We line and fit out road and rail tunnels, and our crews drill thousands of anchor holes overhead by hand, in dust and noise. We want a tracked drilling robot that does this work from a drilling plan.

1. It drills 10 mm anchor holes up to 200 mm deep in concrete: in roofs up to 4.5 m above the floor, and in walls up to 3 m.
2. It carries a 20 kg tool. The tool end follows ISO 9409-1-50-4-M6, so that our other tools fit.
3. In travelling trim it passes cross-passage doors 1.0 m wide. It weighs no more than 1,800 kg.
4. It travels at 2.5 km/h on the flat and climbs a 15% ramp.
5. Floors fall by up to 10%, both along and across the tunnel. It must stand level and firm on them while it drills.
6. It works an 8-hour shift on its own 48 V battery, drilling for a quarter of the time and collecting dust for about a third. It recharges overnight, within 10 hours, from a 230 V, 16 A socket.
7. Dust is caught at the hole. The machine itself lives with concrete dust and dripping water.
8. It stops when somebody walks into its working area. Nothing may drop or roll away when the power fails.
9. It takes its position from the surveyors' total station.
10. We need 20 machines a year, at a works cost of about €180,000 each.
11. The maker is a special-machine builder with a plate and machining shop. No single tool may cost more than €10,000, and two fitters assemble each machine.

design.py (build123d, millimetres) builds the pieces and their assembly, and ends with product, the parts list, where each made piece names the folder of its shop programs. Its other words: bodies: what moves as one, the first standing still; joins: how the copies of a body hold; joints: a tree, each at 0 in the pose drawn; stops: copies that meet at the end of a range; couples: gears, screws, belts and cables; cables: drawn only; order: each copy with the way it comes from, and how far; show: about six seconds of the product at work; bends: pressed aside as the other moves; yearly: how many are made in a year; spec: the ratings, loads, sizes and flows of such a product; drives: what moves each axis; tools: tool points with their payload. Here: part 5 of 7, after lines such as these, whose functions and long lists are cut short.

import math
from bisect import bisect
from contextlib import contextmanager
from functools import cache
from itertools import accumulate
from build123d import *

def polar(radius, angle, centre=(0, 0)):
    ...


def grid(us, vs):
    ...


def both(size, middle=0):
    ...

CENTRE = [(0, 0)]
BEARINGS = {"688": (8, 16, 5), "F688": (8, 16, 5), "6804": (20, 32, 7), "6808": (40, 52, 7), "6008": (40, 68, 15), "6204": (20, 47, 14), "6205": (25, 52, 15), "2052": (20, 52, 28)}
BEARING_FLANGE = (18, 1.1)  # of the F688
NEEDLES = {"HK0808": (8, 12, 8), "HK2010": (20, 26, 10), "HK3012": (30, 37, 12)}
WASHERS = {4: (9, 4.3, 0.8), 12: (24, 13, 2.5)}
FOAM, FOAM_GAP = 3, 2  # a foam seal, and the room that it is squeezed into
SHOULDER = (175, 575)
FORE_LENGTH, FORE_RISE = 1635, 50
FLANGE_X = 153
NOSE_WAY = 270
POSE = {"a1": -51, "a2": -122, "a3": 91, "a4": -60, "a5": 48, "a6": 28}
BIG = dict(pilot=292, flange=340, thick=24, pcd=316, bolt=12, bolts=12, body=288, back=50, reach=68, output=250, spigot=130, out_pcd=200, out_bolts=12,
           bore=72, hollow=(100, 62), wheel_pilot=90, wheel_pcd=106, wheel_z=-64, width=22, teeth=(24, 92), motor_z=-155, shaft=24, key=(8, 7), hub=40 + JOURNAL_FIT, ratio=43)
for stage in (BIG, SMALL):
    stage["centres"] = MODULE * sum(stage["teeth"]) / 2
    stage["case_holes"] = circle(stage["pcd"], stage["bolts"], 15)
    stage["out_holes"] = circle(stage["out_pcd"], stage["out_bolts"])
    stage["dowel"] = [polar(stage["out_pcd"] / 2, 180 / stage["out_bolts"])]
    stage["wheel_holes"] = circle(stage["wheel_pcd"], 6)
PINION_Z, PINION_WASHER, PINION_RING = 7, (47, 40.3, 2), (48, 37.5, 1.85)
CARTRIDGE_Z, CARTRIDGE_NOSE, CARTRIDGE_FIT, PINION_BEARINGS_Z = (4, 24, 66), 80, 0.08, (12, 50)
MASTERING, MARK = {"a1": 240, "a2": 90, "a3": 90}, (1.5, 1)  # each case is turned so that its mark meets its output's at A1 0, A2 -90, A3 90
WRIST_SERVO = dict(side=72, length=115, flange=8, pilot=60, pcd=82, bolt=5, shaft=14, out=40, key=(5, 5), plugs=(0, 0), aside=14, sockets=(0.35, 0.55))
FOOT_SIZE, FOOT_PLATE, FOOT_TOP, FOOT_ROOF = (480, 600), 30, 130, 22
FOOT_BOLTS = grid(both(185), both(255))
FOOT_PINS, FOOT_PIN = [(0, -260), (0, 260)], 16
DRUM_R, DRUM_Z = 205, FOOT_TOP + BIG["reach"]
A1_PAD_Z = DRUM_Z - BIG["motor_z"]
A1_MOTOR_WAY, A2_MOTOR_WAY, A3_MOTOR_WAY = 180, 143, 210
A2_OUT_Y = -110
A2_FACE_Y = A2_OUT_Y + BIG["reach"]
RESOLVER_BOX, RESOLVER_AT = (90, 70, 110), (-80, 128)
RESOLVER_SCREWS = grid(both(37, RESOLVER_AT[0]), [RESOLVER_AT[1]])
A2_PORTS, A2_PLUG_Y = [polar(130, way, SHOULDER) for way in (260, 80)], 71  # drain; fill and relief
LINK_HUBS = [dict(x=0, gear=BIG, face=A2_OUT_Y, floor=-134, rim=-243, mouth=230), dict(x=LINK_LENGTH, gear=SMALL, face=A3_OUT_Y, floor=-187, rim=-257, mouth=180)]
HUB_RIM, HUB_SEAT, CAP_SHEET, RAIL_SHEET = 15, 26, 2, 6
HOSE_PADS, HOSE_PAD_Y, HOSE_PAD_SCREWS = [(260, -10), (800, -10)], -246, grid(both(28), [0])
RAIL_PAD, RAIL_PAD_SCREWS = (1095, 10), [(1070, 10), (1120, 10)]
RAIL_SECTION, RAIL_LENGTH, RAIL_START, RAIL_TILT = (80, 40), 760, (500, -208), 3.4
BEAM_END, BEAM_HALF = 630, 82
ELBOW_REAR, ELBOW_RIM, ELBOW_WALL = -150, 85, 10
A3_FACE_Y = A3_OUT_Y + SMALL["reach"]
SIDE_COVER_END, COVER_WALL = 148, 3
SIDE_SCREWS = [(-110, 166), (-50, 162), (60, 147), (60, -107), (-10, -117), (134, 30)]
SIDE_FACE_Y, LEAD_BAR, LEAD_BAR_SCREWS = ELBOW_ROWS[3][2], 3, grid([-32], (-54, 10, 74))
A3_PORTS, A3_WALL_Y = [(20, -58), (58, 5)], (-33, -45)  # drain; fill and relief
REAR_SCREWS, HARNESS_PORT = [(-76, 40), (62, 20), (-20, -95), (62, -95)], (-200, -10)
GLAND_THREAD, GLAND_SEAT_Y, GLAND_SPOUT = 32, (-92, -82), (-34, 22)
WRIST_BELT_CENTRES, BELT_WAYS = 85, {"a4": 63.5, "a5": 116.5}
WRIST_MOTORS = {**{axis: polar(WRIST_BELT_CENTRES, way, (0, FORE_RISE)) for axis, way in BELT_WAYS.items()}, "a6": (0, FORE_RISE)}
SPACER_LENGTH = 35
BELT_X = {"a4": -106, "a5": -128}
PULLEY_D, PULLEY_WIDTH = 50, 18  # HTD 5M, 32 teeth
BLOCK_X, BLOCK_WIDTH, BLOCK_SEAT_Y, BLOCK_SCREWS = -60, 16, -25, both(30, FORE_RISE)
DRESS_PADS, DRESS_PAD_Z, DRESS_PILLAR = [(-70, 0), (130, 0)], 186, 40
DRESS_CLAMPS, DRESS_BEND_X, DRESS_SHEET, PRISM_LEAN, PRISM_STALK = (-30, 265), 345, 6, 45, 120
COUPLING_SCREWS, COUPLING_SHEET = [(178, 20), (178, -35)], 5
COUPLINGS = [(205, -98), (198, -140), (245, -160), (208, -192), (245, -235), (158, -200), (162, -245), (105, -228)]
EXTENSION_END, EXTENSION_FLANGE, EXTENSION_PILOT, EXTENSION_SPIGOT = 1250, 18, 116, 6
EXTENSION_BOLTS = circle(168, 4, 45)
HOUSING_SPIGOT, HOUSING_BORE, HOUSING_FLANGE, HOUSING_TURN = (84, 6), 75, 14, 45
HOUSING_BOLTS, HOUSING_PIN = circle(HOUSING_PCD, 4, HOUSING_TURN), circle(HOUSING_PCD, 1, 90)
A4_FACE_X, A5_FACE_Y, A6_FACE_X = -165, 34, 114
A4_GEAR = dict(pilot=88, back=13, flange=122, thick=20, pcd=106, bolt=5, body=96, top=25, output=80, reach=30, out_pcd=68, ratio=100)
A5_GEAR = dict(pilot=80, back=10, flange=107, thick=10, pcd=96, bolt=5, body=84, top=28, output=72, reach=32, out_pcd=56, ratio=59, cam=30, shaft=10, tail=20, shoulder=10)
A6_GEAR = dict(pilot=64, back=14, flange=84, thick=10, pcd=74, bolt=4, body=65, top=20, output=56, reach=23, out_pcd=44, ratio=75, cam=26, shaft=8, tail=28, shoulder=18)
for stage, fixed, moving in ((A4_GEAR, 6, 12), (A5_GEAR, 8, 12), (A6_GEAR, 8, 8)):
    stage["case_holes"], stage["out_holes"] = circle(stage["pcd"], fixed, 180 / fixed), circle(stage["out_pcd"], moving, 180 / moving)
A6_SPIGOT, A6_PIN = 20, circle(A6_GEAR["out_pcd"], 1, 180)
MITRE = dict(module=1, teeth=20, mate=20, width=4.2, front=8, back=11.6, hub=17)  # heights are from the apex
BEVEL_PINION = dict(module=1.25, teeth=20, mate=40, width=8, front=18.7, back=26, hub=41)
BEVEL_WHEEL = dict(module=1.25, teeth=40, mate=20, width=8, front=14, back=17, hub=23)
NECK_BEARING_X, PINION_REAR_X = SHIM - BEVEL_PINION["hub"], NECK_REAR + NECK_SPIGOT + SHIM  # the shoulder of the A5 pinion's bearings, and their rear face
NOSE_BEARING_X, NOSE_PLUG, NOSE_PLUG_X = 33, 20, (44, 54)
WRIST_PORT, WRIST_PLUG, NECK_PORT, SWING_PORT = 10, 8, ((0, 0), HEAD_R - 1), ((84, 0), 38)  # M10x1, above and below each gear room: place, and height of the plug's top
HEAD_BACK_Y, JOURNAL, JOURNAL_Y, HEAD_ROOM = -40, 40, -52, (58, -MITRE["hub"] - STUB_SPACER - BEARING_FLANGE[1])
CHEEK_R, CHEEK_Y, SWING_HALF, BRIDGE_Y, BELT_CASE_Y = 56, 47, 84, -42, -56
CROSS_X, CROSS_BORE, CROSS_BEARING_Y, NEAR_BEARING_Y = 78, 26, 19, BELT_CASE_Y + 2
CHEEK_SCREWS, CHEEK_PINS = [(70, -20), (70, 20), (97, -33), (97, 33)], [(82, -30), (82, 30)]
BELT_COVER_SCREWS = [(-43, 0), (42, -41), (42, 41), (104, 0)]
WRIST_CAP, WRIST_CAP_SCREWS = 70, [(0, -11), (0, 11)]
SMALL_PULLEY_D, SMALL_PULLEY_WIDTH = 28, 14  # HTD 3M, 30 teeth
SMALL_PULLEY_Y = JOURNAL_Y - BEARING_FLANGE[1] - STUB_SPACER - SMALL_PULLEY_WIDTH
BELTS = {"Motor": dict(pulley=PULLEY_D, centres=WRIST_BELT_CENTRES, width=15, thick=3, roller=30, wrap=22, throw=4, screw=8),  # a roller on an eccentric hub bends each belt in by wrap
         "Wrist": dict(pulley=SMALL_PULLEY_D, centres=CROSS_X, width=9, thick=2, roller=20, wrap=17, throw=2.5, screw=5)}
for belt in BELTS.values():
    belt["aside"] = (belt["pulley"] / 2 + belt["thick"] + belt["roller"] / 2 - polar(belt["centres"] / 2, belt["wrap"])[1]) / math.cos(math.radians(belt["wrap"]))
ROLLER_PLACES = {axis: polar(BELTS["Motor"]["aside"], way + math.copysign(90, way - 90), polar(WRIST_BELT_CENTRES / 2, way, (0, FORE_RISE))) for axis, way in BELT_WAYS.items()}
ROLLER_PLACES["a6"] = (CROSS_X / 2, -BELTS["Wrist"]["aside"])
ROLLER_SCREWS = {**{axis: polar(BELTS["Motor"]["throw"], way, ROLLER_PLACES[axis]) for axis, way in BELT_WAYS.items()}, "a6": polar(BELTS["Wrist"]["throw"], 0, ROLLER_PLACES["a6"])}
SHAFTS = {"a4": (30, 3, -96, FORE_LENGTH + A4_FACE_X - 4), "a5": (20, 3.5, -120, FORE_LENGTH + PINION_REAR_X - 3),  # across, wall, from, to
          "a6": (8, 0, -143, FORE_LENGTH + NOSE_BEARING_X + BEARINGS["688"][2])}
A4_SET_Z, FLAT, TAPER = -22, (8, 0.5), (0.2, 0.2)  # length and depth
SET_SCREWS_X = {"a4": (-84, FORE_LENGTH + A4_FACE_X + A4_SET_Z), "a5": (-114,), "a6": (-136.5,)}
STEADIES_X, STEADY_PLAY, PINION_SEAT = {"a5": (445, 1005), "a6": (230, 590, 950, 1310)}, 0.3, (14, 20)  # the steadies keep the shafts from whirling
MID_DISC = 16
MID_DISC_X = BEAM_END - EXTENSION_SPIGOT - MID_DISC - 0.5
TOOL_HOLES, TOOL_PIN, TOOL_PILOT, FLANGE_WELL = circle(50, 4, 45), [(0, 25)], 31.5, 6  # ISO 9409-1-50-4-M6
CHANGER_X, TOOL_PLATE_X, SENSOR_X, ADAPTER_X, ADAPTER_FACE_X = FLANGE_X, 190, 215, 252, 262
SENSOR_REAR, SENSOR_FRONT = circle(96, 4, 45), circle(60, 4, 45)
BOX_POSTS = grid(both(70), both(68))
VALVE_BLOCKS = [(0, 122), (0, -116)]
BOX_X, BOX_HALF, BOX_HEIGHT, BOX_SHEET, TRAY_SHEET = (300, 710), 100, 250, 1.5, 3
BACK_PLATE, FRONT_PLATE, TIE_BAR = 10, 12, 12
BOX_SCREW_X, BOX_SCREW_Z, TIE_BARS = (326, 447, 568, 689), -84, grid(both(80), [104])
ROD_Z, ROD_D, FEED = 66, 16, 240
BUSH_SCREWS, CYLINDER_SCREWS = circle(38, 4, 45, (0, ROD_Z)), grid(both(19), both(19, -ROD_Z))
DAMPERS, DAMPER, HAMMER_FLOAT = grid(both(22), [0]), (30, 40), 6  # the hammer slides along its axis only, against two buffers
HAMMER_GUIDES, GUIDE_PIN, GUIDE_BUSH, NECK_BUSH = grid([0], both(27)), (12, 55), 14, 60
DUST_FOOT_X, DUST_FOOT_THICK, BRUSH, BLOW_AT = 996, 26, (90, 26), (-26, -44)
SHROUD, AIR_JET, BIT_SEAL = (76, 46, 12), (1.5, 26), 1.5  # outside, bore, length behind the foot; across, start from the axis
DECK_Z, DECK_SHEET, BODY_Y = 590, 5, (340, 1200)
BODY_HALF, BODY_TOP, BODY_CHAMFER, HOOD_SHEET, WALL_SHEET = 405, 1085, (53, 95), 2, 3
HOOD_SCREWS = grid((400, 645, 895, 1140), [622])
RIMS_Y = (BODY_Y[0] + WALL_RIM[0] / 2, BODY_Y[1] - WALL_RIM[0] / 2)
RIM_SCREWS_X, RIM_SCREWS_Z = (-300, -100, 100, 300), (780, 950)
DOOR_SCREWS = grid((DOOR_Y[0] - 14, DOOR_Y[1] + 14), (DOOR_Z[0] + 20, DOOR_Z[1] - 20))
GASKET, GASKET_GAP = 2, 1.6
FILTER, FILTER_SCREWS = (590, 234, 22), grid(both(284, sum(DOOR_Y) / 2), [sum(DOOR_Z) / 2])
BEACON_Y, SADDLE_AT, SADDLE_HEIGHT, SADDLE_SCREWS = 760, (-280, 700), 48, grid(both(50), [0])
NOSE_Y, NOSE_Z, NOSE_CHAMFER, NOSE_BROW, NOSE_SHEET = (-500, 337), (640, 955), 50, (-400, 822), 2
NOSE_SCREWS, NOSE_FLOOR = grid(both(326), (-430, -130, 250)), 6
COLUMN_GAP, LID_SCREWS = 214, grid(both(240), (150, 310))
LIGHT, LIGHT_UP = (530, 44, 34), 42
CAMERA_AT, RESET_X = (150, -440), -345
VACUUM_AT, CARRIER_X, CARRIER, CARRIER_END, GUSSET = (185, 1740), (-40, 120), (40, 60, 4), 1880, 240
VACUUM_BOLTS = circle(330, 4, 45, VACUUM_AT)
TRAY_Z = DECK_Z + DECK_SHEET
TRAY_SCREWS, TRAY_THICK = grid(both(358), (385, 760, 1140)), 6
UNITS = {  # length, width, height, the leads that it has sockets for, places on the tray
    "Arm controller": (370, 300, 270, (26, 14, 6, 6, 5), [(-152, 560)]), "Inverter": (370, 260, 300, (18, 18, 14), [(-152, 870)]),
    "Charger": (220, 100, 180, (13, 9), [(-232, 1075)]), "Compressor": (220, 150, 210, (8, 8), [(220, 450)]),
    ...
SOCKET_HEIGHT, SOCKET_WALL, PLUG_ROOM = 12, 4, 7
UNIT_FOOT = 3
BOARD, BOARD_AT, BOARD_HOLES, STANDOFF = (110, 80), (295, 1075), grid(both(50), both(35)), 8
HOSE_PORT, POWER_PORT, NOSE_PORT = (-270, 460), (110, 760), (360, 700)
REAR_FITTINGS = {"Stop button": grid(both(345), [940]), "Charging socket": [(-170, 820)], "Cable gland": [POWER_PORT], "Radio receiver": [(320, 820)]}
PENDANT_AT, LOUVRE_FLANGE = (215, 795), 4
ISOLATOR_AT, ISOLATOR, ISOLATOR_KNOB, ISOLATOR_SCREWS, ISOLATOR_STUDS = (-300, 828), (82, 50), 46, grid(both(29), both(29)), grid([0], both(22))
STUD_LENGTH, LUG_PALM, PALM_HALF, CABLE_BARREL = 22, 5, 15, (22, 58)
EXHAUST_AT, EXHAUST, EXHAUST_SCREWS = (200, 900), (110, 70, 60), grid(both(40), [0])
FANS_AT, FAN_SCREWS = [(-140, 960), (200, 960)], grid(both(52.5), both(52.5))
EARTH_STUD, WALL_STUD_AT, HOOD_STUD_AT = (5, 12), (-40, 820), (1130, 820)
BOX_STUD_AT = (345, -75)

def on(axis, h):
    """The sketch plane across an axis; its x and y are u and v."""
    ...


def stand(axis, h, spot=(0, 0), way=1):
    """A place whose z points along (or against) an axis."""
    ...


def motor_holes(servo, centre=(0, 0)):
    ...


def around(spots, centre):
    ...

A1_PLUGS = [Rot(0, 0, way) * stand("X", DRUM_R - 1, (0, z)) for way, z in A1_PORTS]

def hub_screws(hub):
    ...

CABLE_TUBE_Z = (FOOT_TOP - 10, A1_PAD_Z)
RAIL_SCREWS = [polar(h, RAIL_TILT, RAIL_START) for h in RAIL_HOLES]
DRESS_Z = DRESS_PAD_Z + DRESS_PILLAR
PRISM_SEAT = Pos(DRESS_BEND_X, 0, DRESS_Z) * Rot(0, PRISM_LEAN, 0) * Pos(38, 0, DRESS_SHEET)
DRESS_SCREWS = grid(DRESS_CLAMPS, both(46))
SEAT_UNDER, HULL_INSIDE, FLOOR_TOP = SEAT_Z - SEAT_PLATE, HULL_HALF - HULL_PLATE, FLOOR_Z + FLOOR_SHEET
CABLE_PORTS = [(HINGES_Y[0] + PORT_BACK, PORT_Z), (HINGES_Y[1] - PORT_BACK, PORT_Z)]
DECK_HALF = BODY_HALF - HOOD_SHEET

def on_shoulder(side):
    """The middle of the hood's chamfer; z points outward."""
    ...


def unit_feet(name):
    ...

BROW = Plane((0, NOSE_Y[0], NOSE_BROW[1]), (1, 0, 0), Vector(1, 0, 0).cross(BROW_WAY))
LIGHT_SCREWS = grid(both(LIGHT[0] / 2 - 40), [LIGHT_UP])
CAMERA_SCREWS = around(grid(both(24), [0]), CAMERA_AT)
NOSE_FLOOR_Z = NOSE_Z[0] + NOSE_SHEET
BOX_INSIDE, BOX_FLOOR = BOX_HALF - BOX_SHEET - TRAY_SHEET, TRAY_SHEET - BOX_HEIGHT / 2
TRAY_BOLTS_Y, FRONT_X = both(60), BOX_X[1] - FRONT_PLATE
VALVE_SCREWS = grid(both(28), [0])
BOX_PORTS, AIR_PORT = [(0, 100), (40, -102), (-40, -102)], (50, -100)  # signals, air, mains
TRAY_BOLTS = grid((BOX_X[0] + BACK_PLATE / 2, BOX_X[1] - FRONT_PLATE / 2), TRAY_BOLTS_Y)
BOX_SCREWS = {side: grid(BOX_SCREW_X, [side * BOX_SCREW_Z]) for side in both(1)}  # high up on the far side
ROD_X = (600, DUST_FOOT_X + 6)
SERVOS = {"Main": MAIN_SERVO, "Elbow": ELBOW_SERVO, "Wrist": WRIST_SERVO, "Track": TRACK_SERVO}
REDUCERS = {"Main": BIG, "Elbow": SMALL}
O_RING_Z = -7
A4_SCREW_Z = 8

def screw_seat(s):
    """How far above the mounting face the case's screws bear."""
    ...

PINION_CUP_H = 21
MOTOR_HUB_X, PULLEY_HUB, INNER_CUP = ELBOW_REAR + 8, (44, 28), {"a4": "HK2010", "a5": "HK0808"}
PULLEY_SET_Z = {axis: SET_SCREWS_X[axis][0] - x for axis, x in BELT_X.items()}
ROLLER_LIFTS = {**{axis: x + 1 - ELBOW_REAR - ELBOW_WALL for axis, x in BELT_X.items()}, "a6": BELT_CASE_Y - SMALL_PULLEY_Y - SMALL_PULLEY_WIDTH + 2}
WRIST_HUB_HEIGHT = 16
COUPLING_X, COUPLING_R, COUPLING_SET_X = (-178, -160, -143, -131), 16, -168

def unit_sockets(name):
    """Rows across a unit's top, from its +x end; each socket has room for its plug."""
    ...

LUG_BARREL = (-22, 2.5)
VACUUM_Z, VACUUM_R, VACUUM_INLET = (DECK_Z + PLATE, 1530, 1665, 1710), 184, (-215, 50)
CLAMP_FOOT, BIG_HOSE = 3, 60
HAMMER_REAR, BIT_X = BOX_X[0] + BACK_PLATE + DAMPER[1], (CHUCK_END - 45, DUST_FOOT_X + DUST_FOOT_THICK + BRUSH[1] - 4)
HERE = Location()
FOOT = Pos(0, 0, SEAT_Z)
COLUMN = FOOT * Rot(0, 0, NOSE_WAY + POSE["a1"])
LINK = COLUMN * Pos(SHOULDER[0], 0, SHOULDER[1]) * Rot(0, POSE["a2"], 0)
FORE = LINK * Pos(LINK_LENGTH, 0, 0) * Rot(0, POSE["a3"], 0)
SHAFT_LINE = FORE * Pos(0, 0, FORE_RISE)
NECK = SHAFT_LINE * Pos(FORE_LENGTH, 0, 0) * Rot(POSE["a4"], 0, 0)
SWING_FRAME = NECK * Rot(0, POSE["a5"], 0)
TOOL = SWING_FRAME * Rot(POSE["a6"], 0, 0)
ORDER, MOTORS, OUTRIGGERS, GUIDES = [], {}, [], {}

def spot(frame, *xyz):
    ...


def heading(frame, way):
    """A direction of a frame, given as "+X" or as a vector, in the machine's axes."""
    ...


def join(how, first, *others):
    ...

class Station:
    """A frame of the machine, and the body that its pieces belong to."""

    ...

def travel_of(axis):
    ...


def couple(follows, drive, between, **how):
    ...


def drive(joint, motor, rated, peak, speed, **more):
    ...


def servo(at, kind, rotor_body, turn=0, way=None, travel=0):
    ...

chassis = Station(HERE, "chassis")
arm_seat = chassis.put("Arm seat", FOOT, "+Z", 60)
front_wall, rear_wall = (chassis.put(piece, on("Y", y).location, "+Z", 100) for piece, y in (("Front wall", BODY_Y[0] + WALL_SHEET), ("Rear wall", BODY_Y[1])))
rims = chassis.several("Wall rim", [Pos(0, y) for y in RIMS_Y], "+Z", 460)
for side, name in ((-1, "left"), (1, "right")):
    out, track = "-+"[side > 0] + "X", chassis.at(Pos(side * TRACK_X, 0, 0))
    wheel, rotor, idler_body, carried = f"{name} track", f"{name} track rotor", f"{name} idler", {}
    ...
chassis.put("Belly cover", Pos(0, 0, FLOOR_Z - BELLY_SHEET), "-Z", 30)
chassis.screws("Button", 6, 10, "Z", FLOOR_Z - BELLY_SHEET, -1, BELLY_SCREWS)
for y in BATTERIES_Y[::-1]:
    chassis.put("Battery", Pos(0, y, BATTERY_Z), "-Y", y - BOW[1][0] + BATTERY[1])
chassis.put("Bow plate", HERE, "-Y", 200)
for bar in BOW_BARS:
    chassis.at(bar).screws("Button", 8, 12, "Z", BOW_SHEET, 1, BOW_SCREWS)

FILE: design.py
tray = chassis.at(Pos(0, 0, TRAY_Z + TRAY_THICK))
with chassis.group("control tray", "+Z", 520):
    chassis.put("Control tray", Pos(0, 0, TRAY_Z))
    chassis.put("Edge trim", Pos(0, 0, TRAY_Z), "+Z", 20)
    for name, (*_, spots) in UNITS.items():
        tray.several(name, [Pos(*s) for s in spots], "+Z", 40)
        tray.screws("Cap", 5, 8, "Z", UNIT_FOOT, 1, [foot for s in spots for foot in around(unit_feet(name), s)])
    tray.several("Standoff", [Pos(*s) for s in around(BOARD_HOLES, BOARD_AT)], "+Z", 20)
    tray.put("Interface board", Pos(*BOARD_AT, STANDOFF), "+Z", 30)
    tray.screws("Cap", 3, 6, "Z", STANDOFF + 1.6, 1, around(BOARD_HOLES, BOARD_AT))
tray.screws("Cap", 5, 12, "Z", 0, 1, TRAY_SCREWS)


def fit_in_panel(at, piece, sheet, nut="Panel nut"):
    at.put(piece, HERE, "+Z", 60)
    at.put(nut, Pos(0, 0, -sheet) * Rot(180, 0, 0), "-Z", 45)


def earth_point(at, panel, sheet, *onward):
    """A clinched stud of its own, with a ring lug and its nut; z points from the panel's outside in."""
    join("press", panel, at.put("Earth stud", HERE, "-Z", 30))
    for piece, z in (("Earth lug", sheet), ("Earth nut", sheet + 1)):
        at.put(piece, Pos(0, 0, z), path=at.path((0, 0, 30), *onward))
    return at.at(Pos(0, LUG_BARREL[0], sheet + LUG_BARREL[1]))


for piece, spots in REAR_FITTINGS.items():
    for s in spots:
        fit_in_panel(chassis.at(stand("Y", BODY_Y[1], s)), piece, WALL_SHEET)
chassis.put("Isolator", stand("Y", BODY_Y[1] - WALL_SHEET, ISOLATOR_AT), path=[[0, -72, 0], [0, 0, 330]])
chassis.screws("Button", 5, 12, "Y", BODY_Y[1], 1, around(ISOLATOR_SCREWS, ISOLATOR_AT))
poles = [chassis.at(stand("Y", BODY_Y[1] - WALL_SHEET - ISOLATOR[1], s, -1)) for s in around(ISOLATOR_STUDS, ISOLATOR_AT)]
for pole in poles:
    pole.put("Cable lug", HERE, "+Z", 30)
    pole.put("Terminal nut", Pos(0, 0, LUG_PALM), "+Z", 25)
exhaust = chassis.at(stand("Y", BODY_Y[0] + WALL_SHEET, EXHAUST_AT))
exhaust.put("Exhaust valve", HERE, "+Z", 40)
exhaust.screws("Button", 5, 12, "Z", -WALL_SHEET, -1, EXHAUST_SCREWS)
for s in FANS_AT:
    chassis.put("Fan", stand("Y", BODY_Y[1] - WALL_SHEET, s, -1), path=[[0, -30, 0], [0, 0, 200]])
    chassis.put("Fan filter", stand("Y", BODY_Y[1], s), "+Y", 30)
    chassis.screws("Button", 4, 16, "Y", BODY_Y[1] + LOUVRE_FLANGE, 1, around(FAN_SCREWS, s))
join("magnet", rear_wall, chassis.put("Pendant", stand("Y", BODY_Y[1], PENDANT_AT), "+Y", 30))
wall_earth = earth_point(chassis.at(stand("Y", BODY_Y[1], WALL_STUD_AT, -1)), rear_wall, WALL_SHEET, (0, 320, 0))
chassis.put("Wall grommet", stand("Y", BODY_Y[0], NOSE_PORT), "+Y", 20)
for side in both(1):
    chassis.several("Hull grommet", [stand("X", side * HULL_INSIDE, s, side) for s in CABLE_PORTS], (side, 0, 0), 30)


def fit_reducer(at, kind, axis, out_body, out_turn, motor_way):
    """A cycloidal reducer with its spur wheel goes into the housing from +z."""
    s, wheel_body = REDUCERS[kind], f"{axis} wheel"
    crank, out = at.at(Rot(0, 0, motor_way), wheel_body), at.at(Rot(0, 0, out_turn), out_body)
    with at.group(f"{axis} reducer", "+Z", 130):
        _, carrier, hub = at.step([at.copy(f"{kind} reducer case", Rot(0, 0, MASTERING[axis])), out.copy(f"{kind} reducer output"), crank.copy(f"{kind} reducer input")])
        at.put(f"{kind} O ring", Pos(0, 0, O_RING_Z), in_place="opened")
        join("press", carrier, out.put("Dowel 10x24", Pos(*s["dowel"][0], s["reach"] - 12), "+Z", 30))
        wheel = crank.put(f"{kind} wheel", Pos(0, 0, s["wheel_z"] - s["width"]), "-Z", 30)
        crank.screws("Cap", 6, 30 if s is BIG else 25, "Z", s["wheel_z"] - s["width"], -1, s["wheel_holes"])
    at.screws("Cap", s["bolt"], 45 if s is BIG else 35, "Z", s["thick"], 1, s["case_holes"])
    at.joint(wheel_body, at.body, "+Z", (0, 0, -20))
    return carrier, hub, wheel


def fit_motor(at, kind, axis, motor_way, turn, gears, sense, rating):
    """The pinion and the servo go in from the reducer's far side."""
    s, size, rotor_body, (carrier, hub, wheel) = REDUCERS[kind], SERVOS[kind], f"{axis} rotor", gears
    motor, mesh = at.at(Pos(*polar(s["centres"], motor_way), s["motor_z"]) * Rot(0, 0, turn)), motor_way - turn + 180 / s["teeth"][0]
    shaft = motor.at(Rot(0, 0, mesh) * Pos(0, 0, PINION_Z), rotor_body)
    if s is BIG:
        with motor.group(f"{axis} pinion", "-Z", 140):
            housing = motor.put("Pinion cartridge")
            rings = [motor.bearing("6008", Pos(0, 0, z), (0, 0, way), 30, housing, rotor_body)[1] for z, way in zip(PINION_BEARINGS_Z, both(1))]
            motor.put("Pinion washer", Pos(0, 0, PINION_BEARINGS_Z[1] + BEARINGS["6008"][2]), "+Z", 20, rotor_body)
            gear = shaft.put("Main pinion", HERE, "+Z", 70)
            motor.put("Circlip", stand("Z", PINION_BEARINGS_Z[0], way=-1), body=rotor_body, in_place="opened")
        join("press", gear, *rings)
        join("press", column_casting, housing)
        pair = servo(motor, kind, rotor_body, mesh, "-Z", 80)
    else:
        with motor.group(f"{axis} motor", "-Z", 140):
            pair = servo(motor, kind, rotor_body, mesh)
            gear = shaft.put("Elbow pinion", HERE, "+Z", 70)
            shaft.screws("Set", 5, 6, "X", -s["shaft"] / 2 - 6, -1, [(0, 7)])
    motor.screws("Cap", size["bolt"], 30 if s is BIG else 25, "Z", -size["flange"], -1, motor_holes(size))
    motor.joint(rotor_body, at.body, "+Z", (0, 0, -20))
    MOTORS[axis] = motor, size
    couple(f"{axis} wheel", axis, (hub, carrier), ratio=sense * s["ratio"], unit=True)
    couple(rotor_body, f"{axis} wheel", (gear, wheel), ratio=-s["teeth"][1] / s["teeth"][0])
    drive(axis, pair, *rating)


def plug_ports(at, places):
    """The last and highest port has a relief valve in its plug."""
    for place in places:
        at.at(place).put("Relief plug" if place is places[-1] else "Grease plug", HERE, "+Z", 20)


# Waist and shoulder
foot, column, link = Station(FOOT, "chassis"), Station(COLUMN, "column"), Station(LINK, "link")
a1_at, a2_at = column.at(stand("Z", DRUM_Z, way=-1)), column.at(stand("Y", A2_FACE_Y, SHOULDER, -1))
join("press", arm_seat, *foot.several("Dowel 16x40", [Pos(*s, -20) for s in FOOT_PINS], "+Z", 40))
A1_TURN = NOSE_WAY + POSE["a1"]
with foot.group("waist", "+Z", 420):
    column_casting = column.put("Column")
    cable_tube = column.put("Cable tube", Pos(0, 0, CABLE_TUBE_Z[0]), "-Z", 260)
    join("press", cable_tube, column_casting, column.put("Tube seal", Pos(0, 0, A1_PAD_Z), "+Z", 30))
    plug_ports(column, A1_PLUGS)
    plug_ports(column, [stand("Y", A2_PLUG_Y, s) for s in A2_PORTS])
    a1_gears = fit_reducer(a1_at, "Main", "a1", "chassis", A1_TURN - 30, A1_MOTOR_WAY)
    join("press", a1_gears[0], foot.put("Shaft seal", Pos(0, 0, FOOT_TOP - 2), "-Z", 40))
    foot.put("Foot", HERE, "-Z", 40)
    foot.screws("Cap", 12, 40, "Z", FOOT_TOP - FOOT_ROOF, -1, BIG["out_holes"])
    fit_motor(a1_at, "Main", "a1", A1_MOTOR_WAY, 0, a1_gears, 1, (3500, 7000, 180))  # 25 N m x 165 x 0.85
foot.screws("Cap", 20, 50, "Z", FOOT_PLATE, 1, FOOT_BOLTS)
column.put("Resolver box", Pos(*RESOLVER_AT, A1_PAD_Z), "+Z", 40)
column.screws("Cap", 6, 16, "Z", A1_PAD_Z + 6, 1, RESOLVER_SCREWS)
a2_gears = fit_reducer(a2_at, "Main", "a2", "link", -POSE["a2"], A2_MOTOR_WAY)
join("press", a2_gears[0], link.put("Sealing cap", stand("Y", A2_OUT_Y - 2), "-Y", 40))
fit_motor(a2_at, "Main", "a2", A2_MOTOR_WAY, 0, a2_gears, -1, (3500, 7000, 160))
link.put("Link arm", HERE, "-Y", 60)


def bolt_hub(hub, cover):
    at = (hub["x"], 0)
    spots = around(hub["gear"]["out_holes"], at)
    link.several("Washer M12", [stand("Y", hub["floor"], s, -1) for s in spots], "-Y", 130)
    link.screws("Cap", 12, 45, "Y", hub["floor"] - WASHERS[12][2], -1, spots)
    link.put(cover, stand("Y", hub["rim"], at, -1), "-Y", 30)
    link.screws("Button", 5, 10, "Y", hub["rim"] - CAP_SHEET, -1, hub_screws(hub))


bolt_hub(LINK_HUBS[0], "Shoulder cover")
for s in HOSE_PADS:
    clamps = link.at(stand("Y", HOSE_PAD_Y, s, -1))
    clamps.put("Hose clamp", HERE, "+Z", 30)
    clamps.screws("Button", 8, 12, "Z", CLAMP_FOOT, 1, HOSE_PAD_SCREWS)

# Elbow and forearm
fore, line = Station(FORE, "forearm"), Station(SHAFT_LINE, "forearm")
a3_at, rollers = fore.at(stand("Y", A3_FACE_Y, way=-1)), {}


def fit_tensioner(at, axis, kind, **way):
    """An eccentric hub with its roller; z = 0 is the wall that it stands on."""
    name, lift = f"{axis} roller", ROLLER_LIFTS[axis]
    _, rollers[axis] = at.step([at.copy(f"{axis.upper()} tension hub"), at.copy(f"{axis.upper()} tension roller", Pos(0, 0, lift), name)], **way)
    at.joint(name, at.body, "+Z", (0, 0, lift + BELTS[kind]["width"] / 2))


with fore.group("elbow", "+Y", 80):
    elbow = fore.put("Elbow housing")
    plug_ports(fore, [stand("Y", A3_WALL_Y[0], s) for s in A3_PORTS])
    for axis in ("a5", "a4"):
        fit_tensioner(fore.at(stand("X", ELBOW_REAR + ELBOW_WALL, ROLLER_PLACES[axis]) * Rot(0, 0, BELT_WAYS[axis])), axis, "Motor", path=fore.path((5, 0, 0), (0, 200, 0)))
        fore.screws("Cap", BELTS["Motor"]["screw"], 20, "X", ELBOW_REAR, -1, [ROLLER_SCREWS[axis]])
    a3_gears = fit_reducer(a3_at, "Elbow", "a3", "link", POSE["a3"], A3_MOTOR_WAY)
    fit_motor(a3_at, "Elbow", "a3", A3_MOTOR_WAY, 180, a3_gears, 1, (1280, 3000, 160))  # 9 N m x 169 x 0.85
    with fore.group("shaft bearing", "+Y", 160):
        join("press", line.put("Bearing block", Pos(BLOCK_X, 0, 0)), line.put("Needle cup HK3012", stand("X", BLOCK_X + BLOCK_WIDTH / 2 - 1, way=-1), "+X", 30))
    fore.screws("Cap", 6, 60, "Y", 26, 1, grid([BLOCK_X], BLOCK_SCREWS))
    with fore.group("middle bearing", "+X", 40):
        disc = line.put("Bearing disc", stand("X", MID_DISC_X))
        join("press", disc, line.put("Needle cup HK3012", stand("X", MID_DISC_X + MID_DISC - 1, way=-1), "+X", 30))
    join("press", elbow, disc)
bolt_hub(LINK_HUBS[1], "Elbow cover")
rail_face = LINK_HUBS[1]["rim"]
with link.group("hose rail", "-Y", 60):
    link.put("Rail bracket", on("Y", rail_face).location)
    link.put("Hose rail", Pos(RAIL_START[0], rail_face - RAIL_SHEET - RAIL_SECTION[1] / 2, RAIL_START[1]) * Rot(0, 90 - RAIL_TILT, 0), "-Y", 30)
    link.screws("Button", 8, 16, "Y", rail_face, 1, RAIL_SCREWS)
link.screws("Cap", 8, 16, "Y", rail_face - RAIL_SHEET, -1, RAIL_PAD_SCREWS)
extension = line.put("Extension", HERE, "+X", 40)
line.screws("Cap", 10, 35, "X", BEAM_END + EXTENSION_FLANGE, 1, EXTENSION_BOLTS)
join("clamp", extension, line.put("Band clamp", HERE, "+X", 260))  # its band is drawn shut by a screw of its own
join("press", extension, line.put("Dowel 6x16", stand("X", EXTENSION_END - 9, *HOUSING_PIN), "+X", 25))
line.put("Wrist housing", Rot(HOUSING_TURN, 0, 0), "+X", 30)
for u, v in HOUSING_BOLTS:
    line.screws("Cap", 8, 30, "X", EXTENSION_END + HOUSING_FLANGE, 1, [(u, v)], line.path((32, 0, 0), (0, u, v)))

# Wrist
neck, swing, tool = Station(NECK, "neck"), Station(SWING_FRAME, "swing"), Station(TOOL, "tool")
a4_at, a5_at, a6_at = line.at(stand("X", FORE_LENGTH + A4_FACE_X)), neck.at(stand("Y", A5_FACE_Y)), swing.at(stand("X", A6_FACE_X))
shaft_at = lambda axis: stand("X", SHAFTS[axis][2])
LONG = SHAFTS["a6"][3] - SHAFTS["a6"][2] + 50


def wrist_gear(at, axis, out_body, out_turn, in_body, way=None, travel=0):
    parts = [at.copy(f"{axis} gear case"), at.copy(f"{axis} gear output", Rot(0, 0, out_turn), out_body), at.copy(f"{axis} gear input", body=in_body)]
    return at.step(parts, way, travel)[1:]


def plug_wrist(at, place, top):
    """Grease goes in at one plug, and the old grease and the air come out at the other."""
    for side in both(1):
        at.put("Wrist plug", stand("Z", side * top, place, side), (0, 0, side), 20)


def steadies(piece, axis):
    return [line.put(piece, stand("X", x), "-X", x - SHAFTS[axis][2] + 40, f"{axis} shaft") for x in STEADIES_X[axis][::-1]]


def meshed(axis, mate, gear=None):
    """A bevel gear's place, from its axis and its mate's. It shows its mate a gap; if its sizes are given, a tooth."""
    return Plane((0, 0, 0), mate, axis).location * Rot(0, 0, 180 / gear["teeth"] if gear else 0)


BACK, AHEAD, NEAR, FAR = (-1, 0, 0), (1, 0, 0), (0, -1, 0), (0, 1, 0)
PULLEY_END = stand("Y", SMALL_PULLEY_Y) * Rot(0, 0, 90)
stub_at, inner_at, middle_at = neck.at(body="a6 stub"), neck.at(body="a6 shaft"), neck.at(body="a5 shaft")

with neck.group("wrist", "+X", LONG):
    neck_casting = neck.put("Neck")
    plug_wrist(neck, *NECK_PORT)
    stub_rings = [neck.bearing("F688", stand("Y", y + way * BEARING_FLANGE[1], way=-way), (0, way, 0), 80, neck_casting, "a6 stub")[1] for y, way in ((HEAD_ROOM[1], 1), (JOURNAL_Y, -1))]
    with neck.group("stub shaft", "+Y", 120):
        stub = swing.put("Stub shaft", PULLEY_END, body="a6 stub")
        stub_gear = stub_at.put("Mitre wheel", meshed(NEAR, BACK, MITRE), "+Y", 30)
        stub_at.put("Stub spacer", stand("Y", -MITRE["hub"], way=-1), "-Y", 70)
    join("press", stub, stub_gear, *stub_rings)
    neck.put("Shim 26x32", stand("X", NECK_BEARING_X, way=-1), "-X", 110)
    with neck.group("inner shafts", "-X", 200):  # nested on the bench
        inner_shaft = line.put("Inner shaft", shaft_at("a6"), body="a6 shaft")
        join("glue", inner_shaft, *steadies("Inner steady", "a6"))
        with neck.group("middle shaft", "+X", LONG):
            bevel_pinion = middle_at.put("Bevel pinion", meshed(BACK, FAR))
            join("press", bevel_pinion, middle_at.put("Sealing ring", stand("X", -PINION_CUP_H - NEEDLES["HK0808"][2], way=-1), "+X", 30))
            join("press", bevel_pinion, middle_at.put("Needle cup HK0808", stand("X", -PINION_CUP_H, way=-1), "+X", 25))
            _, front_ring = neck.bearing("6804", stand("X", -BEVEL_PINION["hub"], way=-1), "-X", 130, neck_casting, "a5 shaft")
            middle_at.put("Pinion spacer", stand("X", PINION_REAR_X + BEARINGS["6804"][2]), "-X", 120)
            _, rear_ring = neck.bearing("6804", stand("X", PINION_REAR_X), "-X", 40, neck_casting, "a5 shaft")
            middle_at.put("Snap ring", stand("X", PINION_REAR_X, way=-1), in_place="opened")
            middle_shaft = line.put("Middle shaft", shaft_at("a5"), "-X", 30, "a5 shaft")
            join("press", bevel_pinion, front_ring, rear_ring, middle_shaft)
            join("glue", middle_shaft, *steadies("Outer steady", "a5"))
        inner_gear = inner_at.put("Mitre pinion", meshed(BACK, NEAR), "+X", 70)
        inner_at.put("Nose spacer", stand("X", -MITRE["front"]), "+X", 60)
    _, nose_ring = neck.bearing("688", stand("X", NOSE_BEARING_X), "+X", 30, neck_casting, "a6 shaft")
    join("press", inner_shaft, inner_gear, nose_ring)
    shaft_end = SHAFTS["a6"][3] - FORE_LENGTH
    inner_at.put("Washer M4", stand("X", shaft_end), "+X", 30)
    inner_at.screws("Button", 4, 8, "X", shaft_end + WASHERS[4][2], 1, CENTRE)
    neck.put("Nose ring", stand("X", shaft_end), "+X", 30)
    neck.put("Nose plug", stand("X", NOSE_PLUG_X[1]), "+X", 30)
    neck.put("Shim 26x32", stand("X", PINION_REAR_X, way=-1), "-X", LONG)
    a4_output, a4_input = wrist_gear(a4_at, "A4", "neck", POSE["a4"], "a4 shaft", "-Z", LONG)
    neck.screws("Cap", 5, 45, "X", A4_FACE_X - 5, -1, A4_GEAR["out_holes"])
    line.put("Outer shaft", shaft_at("a4"), "-X", LONG, "a4 shaft")
    a4_at.at(body="a4 shaft").screws("Set", 5, 6, "X", SHAFTS["a4"][0] / 2 - FLAT[1] + 6, 1, [(0, A4_SET_Z)])
for u, v in A4_GEAR["case_holes"]:
    a4_at.screws("Cap", 5, 20, "Z", A4_SCREW_Z, 1, [(u, v)], a4_at.path((0, 0, 45), (u, v, 0)))
with a5_at.group("a5 gear", "+Z", 60):
    a5_output, a5_input = wrist_gear(a5_at, "A5", "swing", POSE["a5"], "a5 input")
    neck.put("Shim 10x16", stand("Y", BEVEL_WHEEL["hub"]), "-Y", 30, "a5 input")
    bevel_wheel = neck.put("Bevel wheel", meshed(FAR, BACK, BEVEL_WHEEL), "-Y", 30, "a5 input")
join("press", a5_input, bevel_wheel)
a5_at.screws("Cap", 5, 16, "Z", screw_seat(A5_GEAR), 1, A5_GEAR["case_holes"])
cross = swing.at(Pos(CROSS_X, 0, 0))
with swing.group("swing", "+Y", 150):
    swing_casting = swing.put("Swing housing")
    plug_wrist(swing, *SWING_PORT)
    _, far_ring = cross.bearing("688", stand("Y", CROSS_BEARING_Y - 5), "-Y", 80, swing_casting, "a6 cross")
    with cross.group("cross shaft", "-Y", 90):
        cross_shaft = cross.put("Cross shaft", PULLEY_END, body="a6 cross")
        cross_gear = cross.put("Mitre pinion", meshed(NEAR, AHEAD), "+Y", 50, "a6 cross")
        cross.put("Far spacer", stand("Y", -MITRE["front"]), "+Y", 40, "a6 cross")
        cross.put("Near spacer", stand("Y", -MITRE["hub"], way=-1), "-Y", 70, "a6 cross")
    with a6_at.group("a6 gear", "+Z", 50):
        a6_output, a6_input = wrist_gear(a6_at, "A6", "tool", POSE["a6"], "a6 input")
        cross.put("Shim 8x14", stand("X", MITRE["hub"]), "-X", 30, "a6 input")
        tool_gear = cross.put("Mitre wheel", meshed(AHEAD, NEAR, MITRE), "-X", 30, "a6 input")
    join("press", a6_input, tool_gear)
    join("press", a6_output, tool.put("Dowel 5x12", stand("X", A6_FACE_X + A6_GEAR["reach"] - 7, *A6_PIN), "+X", 25))
    a6_at.screws("Cap", 4, 16, "Z", screw_seat(A6_GEAR), 1, A6_GEAR["case_holes"])
    join("press", swing_casting, *swing.several("Dowel 4x16", [stand("Y", BRIDGE_Y - 7, s) for s in CHEEK_PINS], "-Y", 25))
swing.screws("Cap", 5, 20, "Y", A5_FACE_Y + A5_GEAR["reach"] + 9, 1, A5_GEAR["out_holes"])
swing.put("Wrist cap", stand("Y", SWING_HALF - 2.5), "+Y", 20)
swing.screws("Button", 3, 8, "Y", SWING_HALF - 0.5, 1, WRIST_CAP_SCREWS)
with swing.group("belt case", "-Y", 50):
    belt_case = swing.put("Belt case")
    _, journal_ring = swing.bearing("6808", stand("Y", JOURNAL_Y), "+Y", 30, belt_case, "neck")
    _, near_ring = cross.bearing("688", stand("Y", NEAR_BEARING_Y), "+Y", 20, belt_case, "a6 cross")
join("press", neck_casting, journal_ring)
join("press", cross_shaft, cross_gear, far_ring, near_ring)
swing.screws("Cap", 5, 20, "Y", BELT_CASE_Y + 6, -1, CHEEK_SCREWS)
stub_at.put("Stub spacer", stand("Y", SMALL_PULLEY_Y + SMALL_PULLEY_WIDTH), "-Y", 30)
wrist_pulleys = []
for at in (swing.at(body="a6 stub"), cross.at(body="a6 cross")):
    pulley = at.at(PULLEY_END)
    wrist_pulleys.append(pulley.put("Wrist pulley", HERE, "-Z", 30))
    pulley.screws("Set", 4, 8, "X", 12 - FLAT[1], 1, [(0, SMALL_PULLEY_WIDTH / 2)])
fit_tensioner(swing.at(stand("Y", BELT_CASE_Y, ROLLER_PLACES["a6"], -1)), "a6", "Wrist", way="+Z", travel=30)
swing.screws("Cap", BELTS["Wrist"]["screw"], 25, "Y", BELT_CASE_Y - WRIST_HUB_HEIGHT, -1, [ROLLER_SCREWS["a6"]])
# Each belt is walked over its pulleys' flanges with its roller turned back
wrist_belt = swing.put("Wrist belt", stand("Y", SMALL_PULLEY_Y + 2.5), in_place="threaded")
swing.put("Belt cover", HERE, "-Y", 40)
swing.screws("Cap", 5, 16, "Y", BELT_CASE_Y - 8, -1, BELT_COVER_SCREWS)
tool_flange = tool.put("Tool flange", stand("X", FLANGE_X), "+X", 30)
tool.screws("Cap", 5, 20, "X", FLANGE_X - FLANGE_WELL, 1, A6_GEAR["out_holes"])
join("press", tool_flange, tool.put("Dowel 6x14", stand("X", FLANGE_X - 7, TOOL_PIN[0]), "+X", 25))

# Wrist motors, at the back of the elbow
shaft_pulleys, wrist_motors = {}, {}
for axis, length in (("a4", 6), ("a5", 8)):
    pulley = line.at(stand("X", BELT_X[axis]), f"{axis} shaft")
    with pulley.group(f"{axis} pulley", "-Z", 100):
        shaft_pulleys[axis] = pulley.put(f"{axis.upper()} shaft pulley")
        join("press", shaft_pulleys[axis], pulley.put(f"Needle cup {INNER_CUP[axis]}", HERE, "-Z", 20))
    pulley.screws("Set", 5, length, "X", SHAFTS[axis][0] / 2 - FLAT[1] + length, 1, [(0, PULLEY_SET_Z[axis])])
for axis, turn in (("a4", 180), ("a5", 90)):
    motor, rotor_body = fore.at(stand("X", ELBOW_REAR, WRIST_MOTORS[axis])), f"{axis} rotor"
    with motor.group(f"{axis} motor", "-Z", 90):
        MOTORS[axis] = motor.at(Rot(0, 0, turn)), WRIST_SERVO
        wrist_motors[axis] = servo(MOTORS[axis][0], "Wrist", rotor_body, -turn)
        motor_pulley = motor.put(f"{axis.upper()} motor pulley", Pos(0, 0, BELT_X[axis] - ELBOW_REAR), "+Z", 60, rotor_body)
        motor.at(body=rotor_body).screws("Set", 5, 8, "X", -WRIST_SERVO["shaft"] / 2 - 8, -1, [(0, MOTOR_HUB_X - ELBOW_REAR + 7)])
    motor.screws("Cap", 5, 16, "Z", -WRIST_SERVO["flange"], -1, motor_holes(WRIST_SERVO))
    motor.joint(rotor_body, "forearm", "+Z", (0, 0, -20))
    lay = stand("X", BELT_X[axis] + PULLEY_WIDTH / 2) * Rot(0, 0, BELT_WAYS[axis]) * Rot(180 * (axis == "a4"), 0, 0) * Pos(0, 0, -BELTS["Motor"]["width"] / 2)
    motor_belt = line.put("Motor belt", lay, in_place="threaded")
    couple(rotor_body, f"{axis} shaft", (motor_pulley, shaft_pulleys[axis]), belt=motor_belt)
    couple(f"{axis} roller", f"{axis} shaft", (rollers[axis], shaft_pulleys[axis]), belt=motor_belt, crossed=True)
motor, coupling = line.at(stand("X", ELBOW_REAR - SPACER_LENGTH)), line.at(stand("X", 0), "a6 shaft")
line.put("Motor spacer", stand("X", ELBOW_REAR), "-X", 40)
with motor.group("a6 motor", "-Z", 80):
    MOTORS["a6"] = motor.at(Rot(0, 0, 90)), WRIST_SERVO
    wrist_motors["a6"] = servo(MOTORS["a6"][0], "Wrist", "a6 shaft", -90)
    coupling.put("Shaft coupling", HERE, "+Z", 40)
    coupling.screws("Set", 4, 6, "X", -WRIST_SERVO["shaft"] / 2 - 6, -1, [(0, COUPLING_SET_X)])
motor.screws("Cap", 5, 50, "Z", -WRIST_SERVO["flange"], -1, motor_holes(WRIST_SERVO))
coupling.screws("Set", 4, 8, "X", SHAFTS["a6"][0] / 2 - FLAT[1] + 8, 1, [(0, *SET_SCREWS_X["a6"])])
join("glue", elbow, fore.put("Side cover seal", on("Y", ELBOW_RIM + FOAM).location, "+Y", 120))
with fore.group("side cover", "+Y", 120):
    fore.put("Side cover")
    fore.put("Lead bar", on("Y", SIDE_FACE_Y - COVER_WALL).location, "-Y", 100)
    fore.screws("Button", 4, 8, "Y", SIDE_FACE_Y, 1, LEAD_BAR_SCREWS)
fore.screws("Cap", 5, 16, "Y", ELBOW_RIM + 8, 1, SIDE_SCREWS)
harness_plug = fore.at(stand("Y", GLAND_SEAT_Y[0], HARNESS_PORT, -1))
join("glue", elbow, fore.put("Rear cover seal", on("X", ELBOW_REAR - FOAM).location, "-X", 200))
with fore.group("rear cover", "-X", 200):  # the motors are plugged in while it is held back, on their leads' service loops
    fore.put("Rear cover")
    fit_in_panel(harness_plug, "Harness plug", GLAND_SEAT_Y[1] - GLAND_SEAT_Y[0], "Harness nut")
fore.screws("Cap", 5, 16, "X", ELBOW_REAR - 8, -1, REAR_SCREWS)

column.joint("a1", "chassis", "-Z", (0, 0, DRUM_Z), moves="column", range=[-limit for limit in travel_of("a1")[::-1]])
link.joint("a2", "column", "+Y", (0, A2_FACE_Y, 0), moves="link", range=travel_of("a2"))
fore.joint("a3", "link", "+Y", (0, A3_FACE_Y, 0), moves="forearm", range=travel_of("a3"))
neck.joint("a4", "forearm", "+X", (A4_FACE_X, 0, 0), moves="neck", range=travel_of("a4"))
swing.joint("a5", "neck", "+Y", moves="swing", range=travel_of("a5"))
tool.joint("a6", "swing", "+X", (A6_FACE_X, 0, 0), moves="tool", range=travel_of("a6"))
line.joint("a4 shaft", "forearm", "+X", (BLOCK_X, 0, 0))
neck.joint("a5 shaft", "neck", "+X", (NECK_BEARING_X, 0, 0))
neck.joint("a5 input", "neck", "+Y", (0, A5_FACE_Y, 0))
neck.joint("a6 shaft", "neck", "+X", (NOSE_BEARING_X, 0, 0))
neck.joint("a6 stub", "neck", "+Y", (0, HEAD_BACK_Y, 0))
cross.joint("a6 cross", "swing", "+Y")
swing.joint("a6 input", "swing", "+X", (A6_FACE_X, 0, 0))
# The three trains also turn one another through the shafts that they share, which the controller takes out; each is coupled to its own axis only
couple("a4 shaft", "a4", (a4_input, a4_output), ratio=-A4_GEAR["ratio"], unit=True)
couple("a5 input", "a5", (a5_input, a5_output), ratio=-A5_GEAR["ratio"], unit=True)
couple("a5 shaft", "a5 input", (bevel_pinion, bevel_wheel), ratio=BEVEL_WHEEL["teeth"] / BEVEL_PINION["teeth"])
couple("a6 input", "a6", (a6_input, a6_output), ratio=-A6_GEAR["ratio"], unit=True)
couple("a6 cross", "a6 input", (cross_gear, tool_gear), ratio=1)
couple("a6 stub", "a6 cross", wrist_pulleys, belt=wrist_belt)
couple("a6 roller", "a6 cross", (rollers["a6"], wrist_pulleys[1]), belt=wrist_belt, crossed=True)
couple("a6 shaft", "a6 stub", (inner_gear, stub_gear), ratio=-1)
drive("a4", wrist_motors["a4"], 120, 200, 300)  # 1.6 N m x 100 x 0.75
drive("a5", wrist_motors["a5"], 140, 280, 300, **{"with": "a4"})  # 1.6 N m x 118 x 0.75
drive("a6", wrist_motors["a6"], 50, 100, 450, **{"with": "a4"})  # 1.6 N m x 75 x 0.75, limited by the reducer; it turns with A5 too

# Dress pack
with fore.group("couplings", "+Y", 60):
    fore.put("Coupling plate", on("Y", ELBOW_RIM + COUPLING_SHEET).location)
    for s in COUPLINGS:
        fit_in_panel(fore.at(stand("Y", ELBOW_RIM + COUPLING_SHEET, s)), "Coupling", COUPLING_SHEET, "Coupling nut")
fore.screws("Cap", 5, 12, "Y", ELBOW_RIM + COUPLING_SHEET, 1, COUPLING_SCREWS)
fore.several("Pillar", [Pos(*s, DRESS_PAD_Z) for s in DRESS_PADS], "+Z", 30)
with fore.group("dress plate", "+Z", 40):
    fore.put("Dress plate")
    stalk = fore.at(PRISM_SEAT)
    stalk.put("Prism stalk", HERE, "+Z", 20)
    stalk.screws("Cap", 8, 20, "Z", -DRESS_SHEET, -1, CENTRE)
    stalk.put("Prism", Pos(0, 0, PRISM_STALK), "+Z", 30)
fore.screws("Cap", 10, 65, "Z", DRESS_Z + DRESS_SHEET, 1, DRESS_PADS)
fore.put("Retractor", HERE, "-Y", 150)
fore.screws("Cap", 6, 16, "Z", DRESS_Z + DRESS_SHEET + 10, 1, DRESS_SCREWS)

# Drill module
tool.put("Changer master", HERE, "+X", 30)
tool.screws("Cap", 6, 20, "X", CHANGER_X + 12, 1, TOOL_HOLES)
with tool.group("drill module", "+X", 60):
    join("press", tool.put("Front plate", on("X", FRONT_X).location), tool.put("Neck bush", stand("X", FRONT_X), "+X", 25))
    tool.put("Front grommet", stand("X", FRONT_X, AIR_PORT), "+X", 25)
    hammer, chuck, _ = tool.step([tool.copy("Hammer"), tool.copy("Chuck", body="drill"), tool.copy("Drill bit", stand("X", BIT_X[0]), "drill")], "-X", 380)  # the bit latches into the chuck, and is changed by hand
    tool.put("Linear bush", Pos(0, 0, ROD_Z), "-X", 30)
    tool.screws("Cap", 4, 16, "X", FRONT_X - 6, -1, BUSH_SCREWS)
    cylinder, piston = tool.step([tool.copy("Air cylinder", Pos(0, 0, -ROD_Z)), tool.copy("Piston rod", Pos(0, 0, -ROD_Z), "dust foot")], "-X", 340)
    tool.screws("Cap", 6, 25, "X", BOX_X[1], 1, CYLINDER_SCREWS)
    tool.several("Tie bar", [stand("X", BOX_X[0] + BACK_PLATE, s) for s in TIE_BARS], "-X", 30)
    tool.screws("Cap", 6, 25, "X", BOX_X[1], 1, TIE_BARS)
    tool.several("Damper", [stand("X", BOX_X[0] + BACK_PLATE, s) for s in DAMPERS], "-X", 30)
    with tool.group("back plate", "-X", 30):
        join("press", tool.put("Back plate", on("X", BOX_X[0]).location), *tool.several("Guide bush", [stand("X", BOX_X[0], s) for s in HAMMER_GUIDES], "+X", 25))
        tool.several("Box grommet", [stand("X", BOX_X[0], s) for s in BOX_PORTS], "+X", 25)
    tool.screws("Cap", 6, 25, "X", BOX_X[0], -1, TIE_BARS)
    tool.several("Shoulder screw", [stand("X", HAMMER_REAR, s, -1) for s in HAMMER_GUIDES], "-X", 90)
    tool.screws("Cap", 8, 20, "X", BOX_X[0], -1, DAMPERS)
    tool.several("Box post", [stand("X", ADAPTER_FACE_X, s) for s in BOX_POSTS], "-X", 30)
    with tool.group("adapter", "-X", 40):
        tool.put("Force sensor")
        tool.put("Adapter plate", on("X", ADAPTER_X).location, "+X", 20)
        tool.screws("Cap", 6, 20, "X", ADAPTER_FACE_X, 1, SENSOR_FRONT)
        for piece, s in zip(("Signal box", "Valve block"), VALVE_BLOCKS):
            tool.put(piece, stand("X", ADAPTER_X, s, -1), "-X", 30)
            tool.screws("Cap", 5, 20, "X", ADAPTER_FACE_X, 1, around(VALVE_SCREWS, s))
        tool.put("Changer plate", HERE, "-X", 20)
        tool.screws("Cap", 6, 20, "X", SENSOR_X - 10, -1, SENSOR_REAR)
    tool.screws("Cap", 8, 70, "X", ADAPTER_X, -1, BOX_POSTS)
    tool.step([tool.copy("Stop nut", stand("X", BOX_X[0] + BACK_PLATE, s)) for s in BOX_POSTS], path=tool.path((25, 0, 0), (0, 0, -260)))  # from below, between the back plate and the hammer
    with tool.group("box tray", "-Z", 240):
        box_tray = tool.put("Box tray")
        for side, spots in BOX_SCREWS.items():
            join("press", box_tray, *tool.several("Clinch nut", [stand("Y", side * BOX_INSIDE, s, -side) for s in spots], (0, -side, 0), 20))
        box_earth = earth_point(tool.at(stand("Z", -BOX_HEIGHT / 2, BOX_STUD_AT) * Rot(0, 0, 90)), box_tray, TRAY_SHEET)
    tool.screws("Button", 5, 12, "Z", -BOX_HEIGHT / 2, -1, TRAY_BOLTS)
    tool.put("Box cover", HERE, "+Z", 270)
    for side in both(1):
        tool.screws("Button", 5, 8, "Y", side * BOX_HALF, side, BOX_SCREWS[side])
    nose = tool.at(body="dust foot")
    nose.put("Guide rod", stand("X", ROD_X[1], (0, ROD_Z)), "+X", 420)
    with nose.group("dust foot", "+X", 90):
        dust_foot = nose.put("Dust foot")
        bit_seal = nose.put("Bit seal", stand("X", DUST_FOOT_X - SHROUD[2], way=-1), "-X", 20)
        join("glue", dust_foot, bit_seal)
    nose.several("Wide washer", [stand("X", DUST_FOOT_X + DUST_FOOT_THICK - 9, s) for s in grid([0], both(ROD_Z))], "+X", 20)
    nose.screws("Cap", 8, 25, "X", DUST_FOOT_X + DUST_FOOT_THICK - 7, 1, grid([0], both(ROD_Z)))
    join("glue", dust_foot, nose.put("Brush ring", stand("X", DUST_FOOT_X + DUST_FOOT_THICK - 3), "+X", 40))
tool.joint("drill", "tool", "+X", (FRONT_X, 0, 0))
tool.joint("dust foot", "tool", "-X", (FRONT_X, 0, -ROD_Z), "slide", range=[0, FEED])
drive("drill", (hammer, chuck), 5, 20, 5400, brake=False)
drive("dust foot", (cylinder, piston), 150, 750, 100)  # 40 bore at 1.2 to 6 bar; its rod lock is the brake

# Covers, lamps and vacuum
for rim, seal in zip(rims, chassis.several("Hood seal", [Pos(0, y) for y in RIMS_Y], "+Z", 460)):
    join("glue", rim, seal)
with chassis.group("hood", "+Z", 520):
    hood = chassis.put("Hood")
    for side in both(1):
        join("press", hood, *chassis.several("Clinch nut", [stand("X", side * DECK_HALF, s, -side) for s in DOOR_SCREWS], (-side, 0, 0), 20))
        fit_in_panel(chassis.at(on_shoulder(side)), "Beacon", HOOD_SHEET)
    join("press", hood, *chassis.several("Clinch nut", [stand("Z", BODY_TOP - HOOD_SHEET, s, -1) for s in around(SADDLE_SCREWS, SADDLE_AT)], "-Z", 20))
    chassis.put("Hose saddle", Pos(*SADDLE_AT, BODY_TOP), "+Z", 20)
    chassis.screws("Cap", 5, 12, "Z", BODY_TOP + 6, 1, around(SADDLE_SCREWS, SADDLE_AT))
    hood_earth = earth_point(chassis.at(stand("X", -BODY_HALF, HOOD_STUD_AT)), hood, HOOD_SHEET)
    chassis.put("Hood grommet", Pos(*HOSE_PORT, BODY_TOP - HOOD_SHEET), "+Z", 20)
chassis.screws("Button", 5, 10, "Z", BODY_TOP, 1, grid(RIM_SCREWS_X, RIMS_Y))
for side in both(1):
    chassis.screws("Button", 5, 8, "X", side * BODY_HALF, side, HOOD_SCREWS)
    chassis.screws("Button", 5, 10, "X", side * BODY_HALF, side, grid(RIMS_Y, RIM_SCREWS_Z))
    back = BODY_HALF + GASKET_GAP
    layer = lambda start, thick: on("X", start if side > 0 else -start - thick).location
    with chassis.group("right door" if side > 0 else "left door", (side, 0, 0), 40):
        door = chassis.put("Service door" if side > 0 else "Vent door", layer(back, HOOD_SHEET))
        join("glue", door, chassis.put("Door gasket", layer(back - GASKET, GASKET), (-side, 0, 0), 20))
        if side < 0:
            chassis.put("Door filter", layer(back - FILTER[2], FILTER[2]), "+X", 30)
            chassis.screws("Button", 5, 10, "X", -back - HOOD_SHEET, -1, FILTER_SCREWS)
    chassis.screws("Button", 5, 10, "X", side * (back + HOOD_SHEET), side, DOOR_SCREWS)
chassis.put("Floor camera", stand("Z", NOSE_FLOOR_Z, CAMERA_AT, -1), "-Y", 150)
chassis.screws("Cap", 5, 12, "Z", NOSE_FLOOR_Z + NOSE_FLOOR, 1, CAMERA_SCREWS)
with chassis.group("nose", "-Y", 900):
    nose_front = chassis.put("Nose front")
    join("weld", nose_front, chassis.put("Right nose side", HERE, "+X", 120), chassis.put("Left nose side", HERE, "-X", 120))  # TIG, ground smooth
    join("press", nose_front, *chassis.several("Clinch nut", [stand("Z", NOSE_Z[1] - NOSE_SHEET, s, -1) for s in LID_SCREWS], "-Z", 20))
    brow = chassis.at(BROW.location)
    brow.put("Light bar", Pos(0, LIGHT_UP), "+Z", 30)
    brow.screws("Cap", 6, 12, "Z", -NOSE_SHEET, -1, LIGHT_SCREWS)
    fit_in_panel(brow.at(Pos(RESET_X, LIGHT_UP)), "Reset button", NOSE_SHEET)
chassis.screws("Button", 6, 8, "Z", NOSE_Z[0], -1, NOSE_SCREWS)
chassis.put("Nose lid", Pos(0, 0, NOSE_Z[1]), path=[[0, 0, 140], [0, 310, 0], [1300, 0, 0]])
chassis.screws("Button", 5, 8, "Z", NOSE_Z[1] + NOSE_SHEET, 1, LID_SCREWS)
vacuum = chassis.at(Pos(*VACUUM_AT))
vacuum.step([vacuum.copy(f"Vacuum {part}") for part in ("drum", "head", "lid")], "+Y", 420)
for u, v in VACUUM_BOLTS:
    chassis.screws("Cap", 8, 16, "Z", VACUUM_Z[0] + 6, 1, [(u, v)], [[0, 0, 25], [math.copysign(400, u - VACUUM_AT[0]), 0, 0]])

# ---------------------------------------------------------------- Cables and hoses
# Rail 51.2 V, 400 A fused: three batteries in parallel > isolator > contactor box. Ahead of its two contactors, each on a fuse of its own: converter (10 A) and
#   charger (54 A). Behind them: inverter (315 A at most), two track drives (150 A peak each; they never run with the arm), four jack drives (25 A peak each)
#   and compressor (11 A). The battery and inverter leads are 120 mm2; each other lead is drawn as one sheath with both its poles
#   A bus lead runs from the computer through the three batteries' BMS; on low charge or an alarm it folds the arm and sets the machine down on its tracks.
# Rail 3 x 400 V, 29 A a phase: inverter > breaker box > arm controller (17.3 A). Its six drives and brake outputs reach the servos of A1 to A6 through the arm
#   harness, up the hollow waist; the six resolvers end in the resolver box on the column (those of A3 to A6 come down the harness and branch off there),
#   whose bus lead goes back to the controller.
# Rails 230 V: socket > breaker box > charger (14 A); L1 > load relays > dust extractor (9.6 A); L2 > load relays > conduit > changer > hammer (3.7 A).
#   The computer switches the load relays, and the safety controller enables them.
# A shift's mean is 1.8 kW, or 14.4 of the batteries' 18.4 kWh: extractor 35% of the time, hammer 25%, compressor 10%, arm 0.4 kW, the rest and losses 0.37 kW.
# Earth: from the breaker box's bar to a stud on the rear wall (and so to the hull), to one on the hood, and as a core of each mains lead and of the harness;
#   from the hammer to a stud in the drill box.
# Rail 24 V, 20 A: converter > computer, safety controller and interface board; the board switches the light bar, the beacons and the fans.
# Each track drive and jack drive has an orange lead to its motor and brake, and a grey one to its encoder; the bus runs from drive to drive.
#   A track motor takes 50 A, and 82 A in a pivot turn: its lead is 4 x 16 mm2 with a brake pair, and its drive's supply 2 x 16 mm2.
# Both stop buttons, the pendant's radio stop, the four scanners and the four beam switches go to the safety controller in two channels; it opens the contactors
#   and the load relays, has an STO lead to every drive, and drops the exhaust valve, which shuts off the receiver and vents the dust foot and the changer's
#   valve; without air the changer stays locked, and the dust foot's rod lock grips. The nose's button only arms a reset; the pendant, outside the scanners' fields, gives it.
# Against tipping, the safety controller reads each foot's load from the gauge under its beam, and the arm's place from the arm controller, which checks all six
#   resolvers in two channels and reports over a safety bus lead of its own. The arm may leave its folded zone only while all four feet carry 1 kN; the beam
#   switches then choose how far it may reach to each side, and how fast. It is braked when it leaves that zone, or two feet go light. Jacks and tracks run
#   only with the arm folded. Floor camera, signal box, force sensor and valve block are on the computer's bus.
CABLES = []
ORANGE, GREEN, BLUE, ASH, JET, SCARLET = "#e08a2a plastic", "#7cc24a plastic", "#3f7fe0 plastic", "#9a9ca0 plastic", "black rubber", "red plastic"
NAVY, YELLOW_GREEN = "#34455f plastic", "#b8c830 plastic"


def via(at, *points):
    """Points of a cable in a station's frame: (x, y, z), or (x, y, z, the way it runs there)."""
    return [(at.body, spot(at.frame, *p[:3]), heading(at.frame, p[3]) if p[3:] else None) for p in points]


def lead(d, finish, *stretches):
    points = [p for stretch in stretches for p in stretch]
    course = lambda k: (Vector(points[min(k + 1, len(points) - 1)][1]) - Vector(points[max(k - 1, 0)][1])).normalized()
    CABLES.append({"d": d, "finish": finish, "through": [[body_name, at, [round(v, 3) for v in Vector(way or course(k)).normalized()]] for k, (body_name, at, way) in enumerate(points)]})


def collar(d, length, finish, at, place):
    *middle, course = place
    lead(d, finish, via(at, *[(*(Vector(middle) + Vector(course).normalized() * half), course) for half in both(length / 2)]))


SOCKETS_TAKEN = set()


def socket(name, d, copy, way):
    """The next free socket of that size on a unit's top."""
    _, _, height, leads, spots = UNITS[name]
    k = next(k for k, size in enumerate(leads) if size == d and (name, copy, k) not in SOCKETS_TAKEN)
    SOCKETS_TAKEN.add((name, copy, k))
    return via(tray, (*around(unit_sockets(name), spots[copy])[k], height + SOCKET_HEIGHT - 2, way))


def from_unit(name, d, copy=0):
    return socket(name, d, copy, "+Z")


def to_unit(name, d, copy=0):
    return socket(name, d, copy, "-Z")
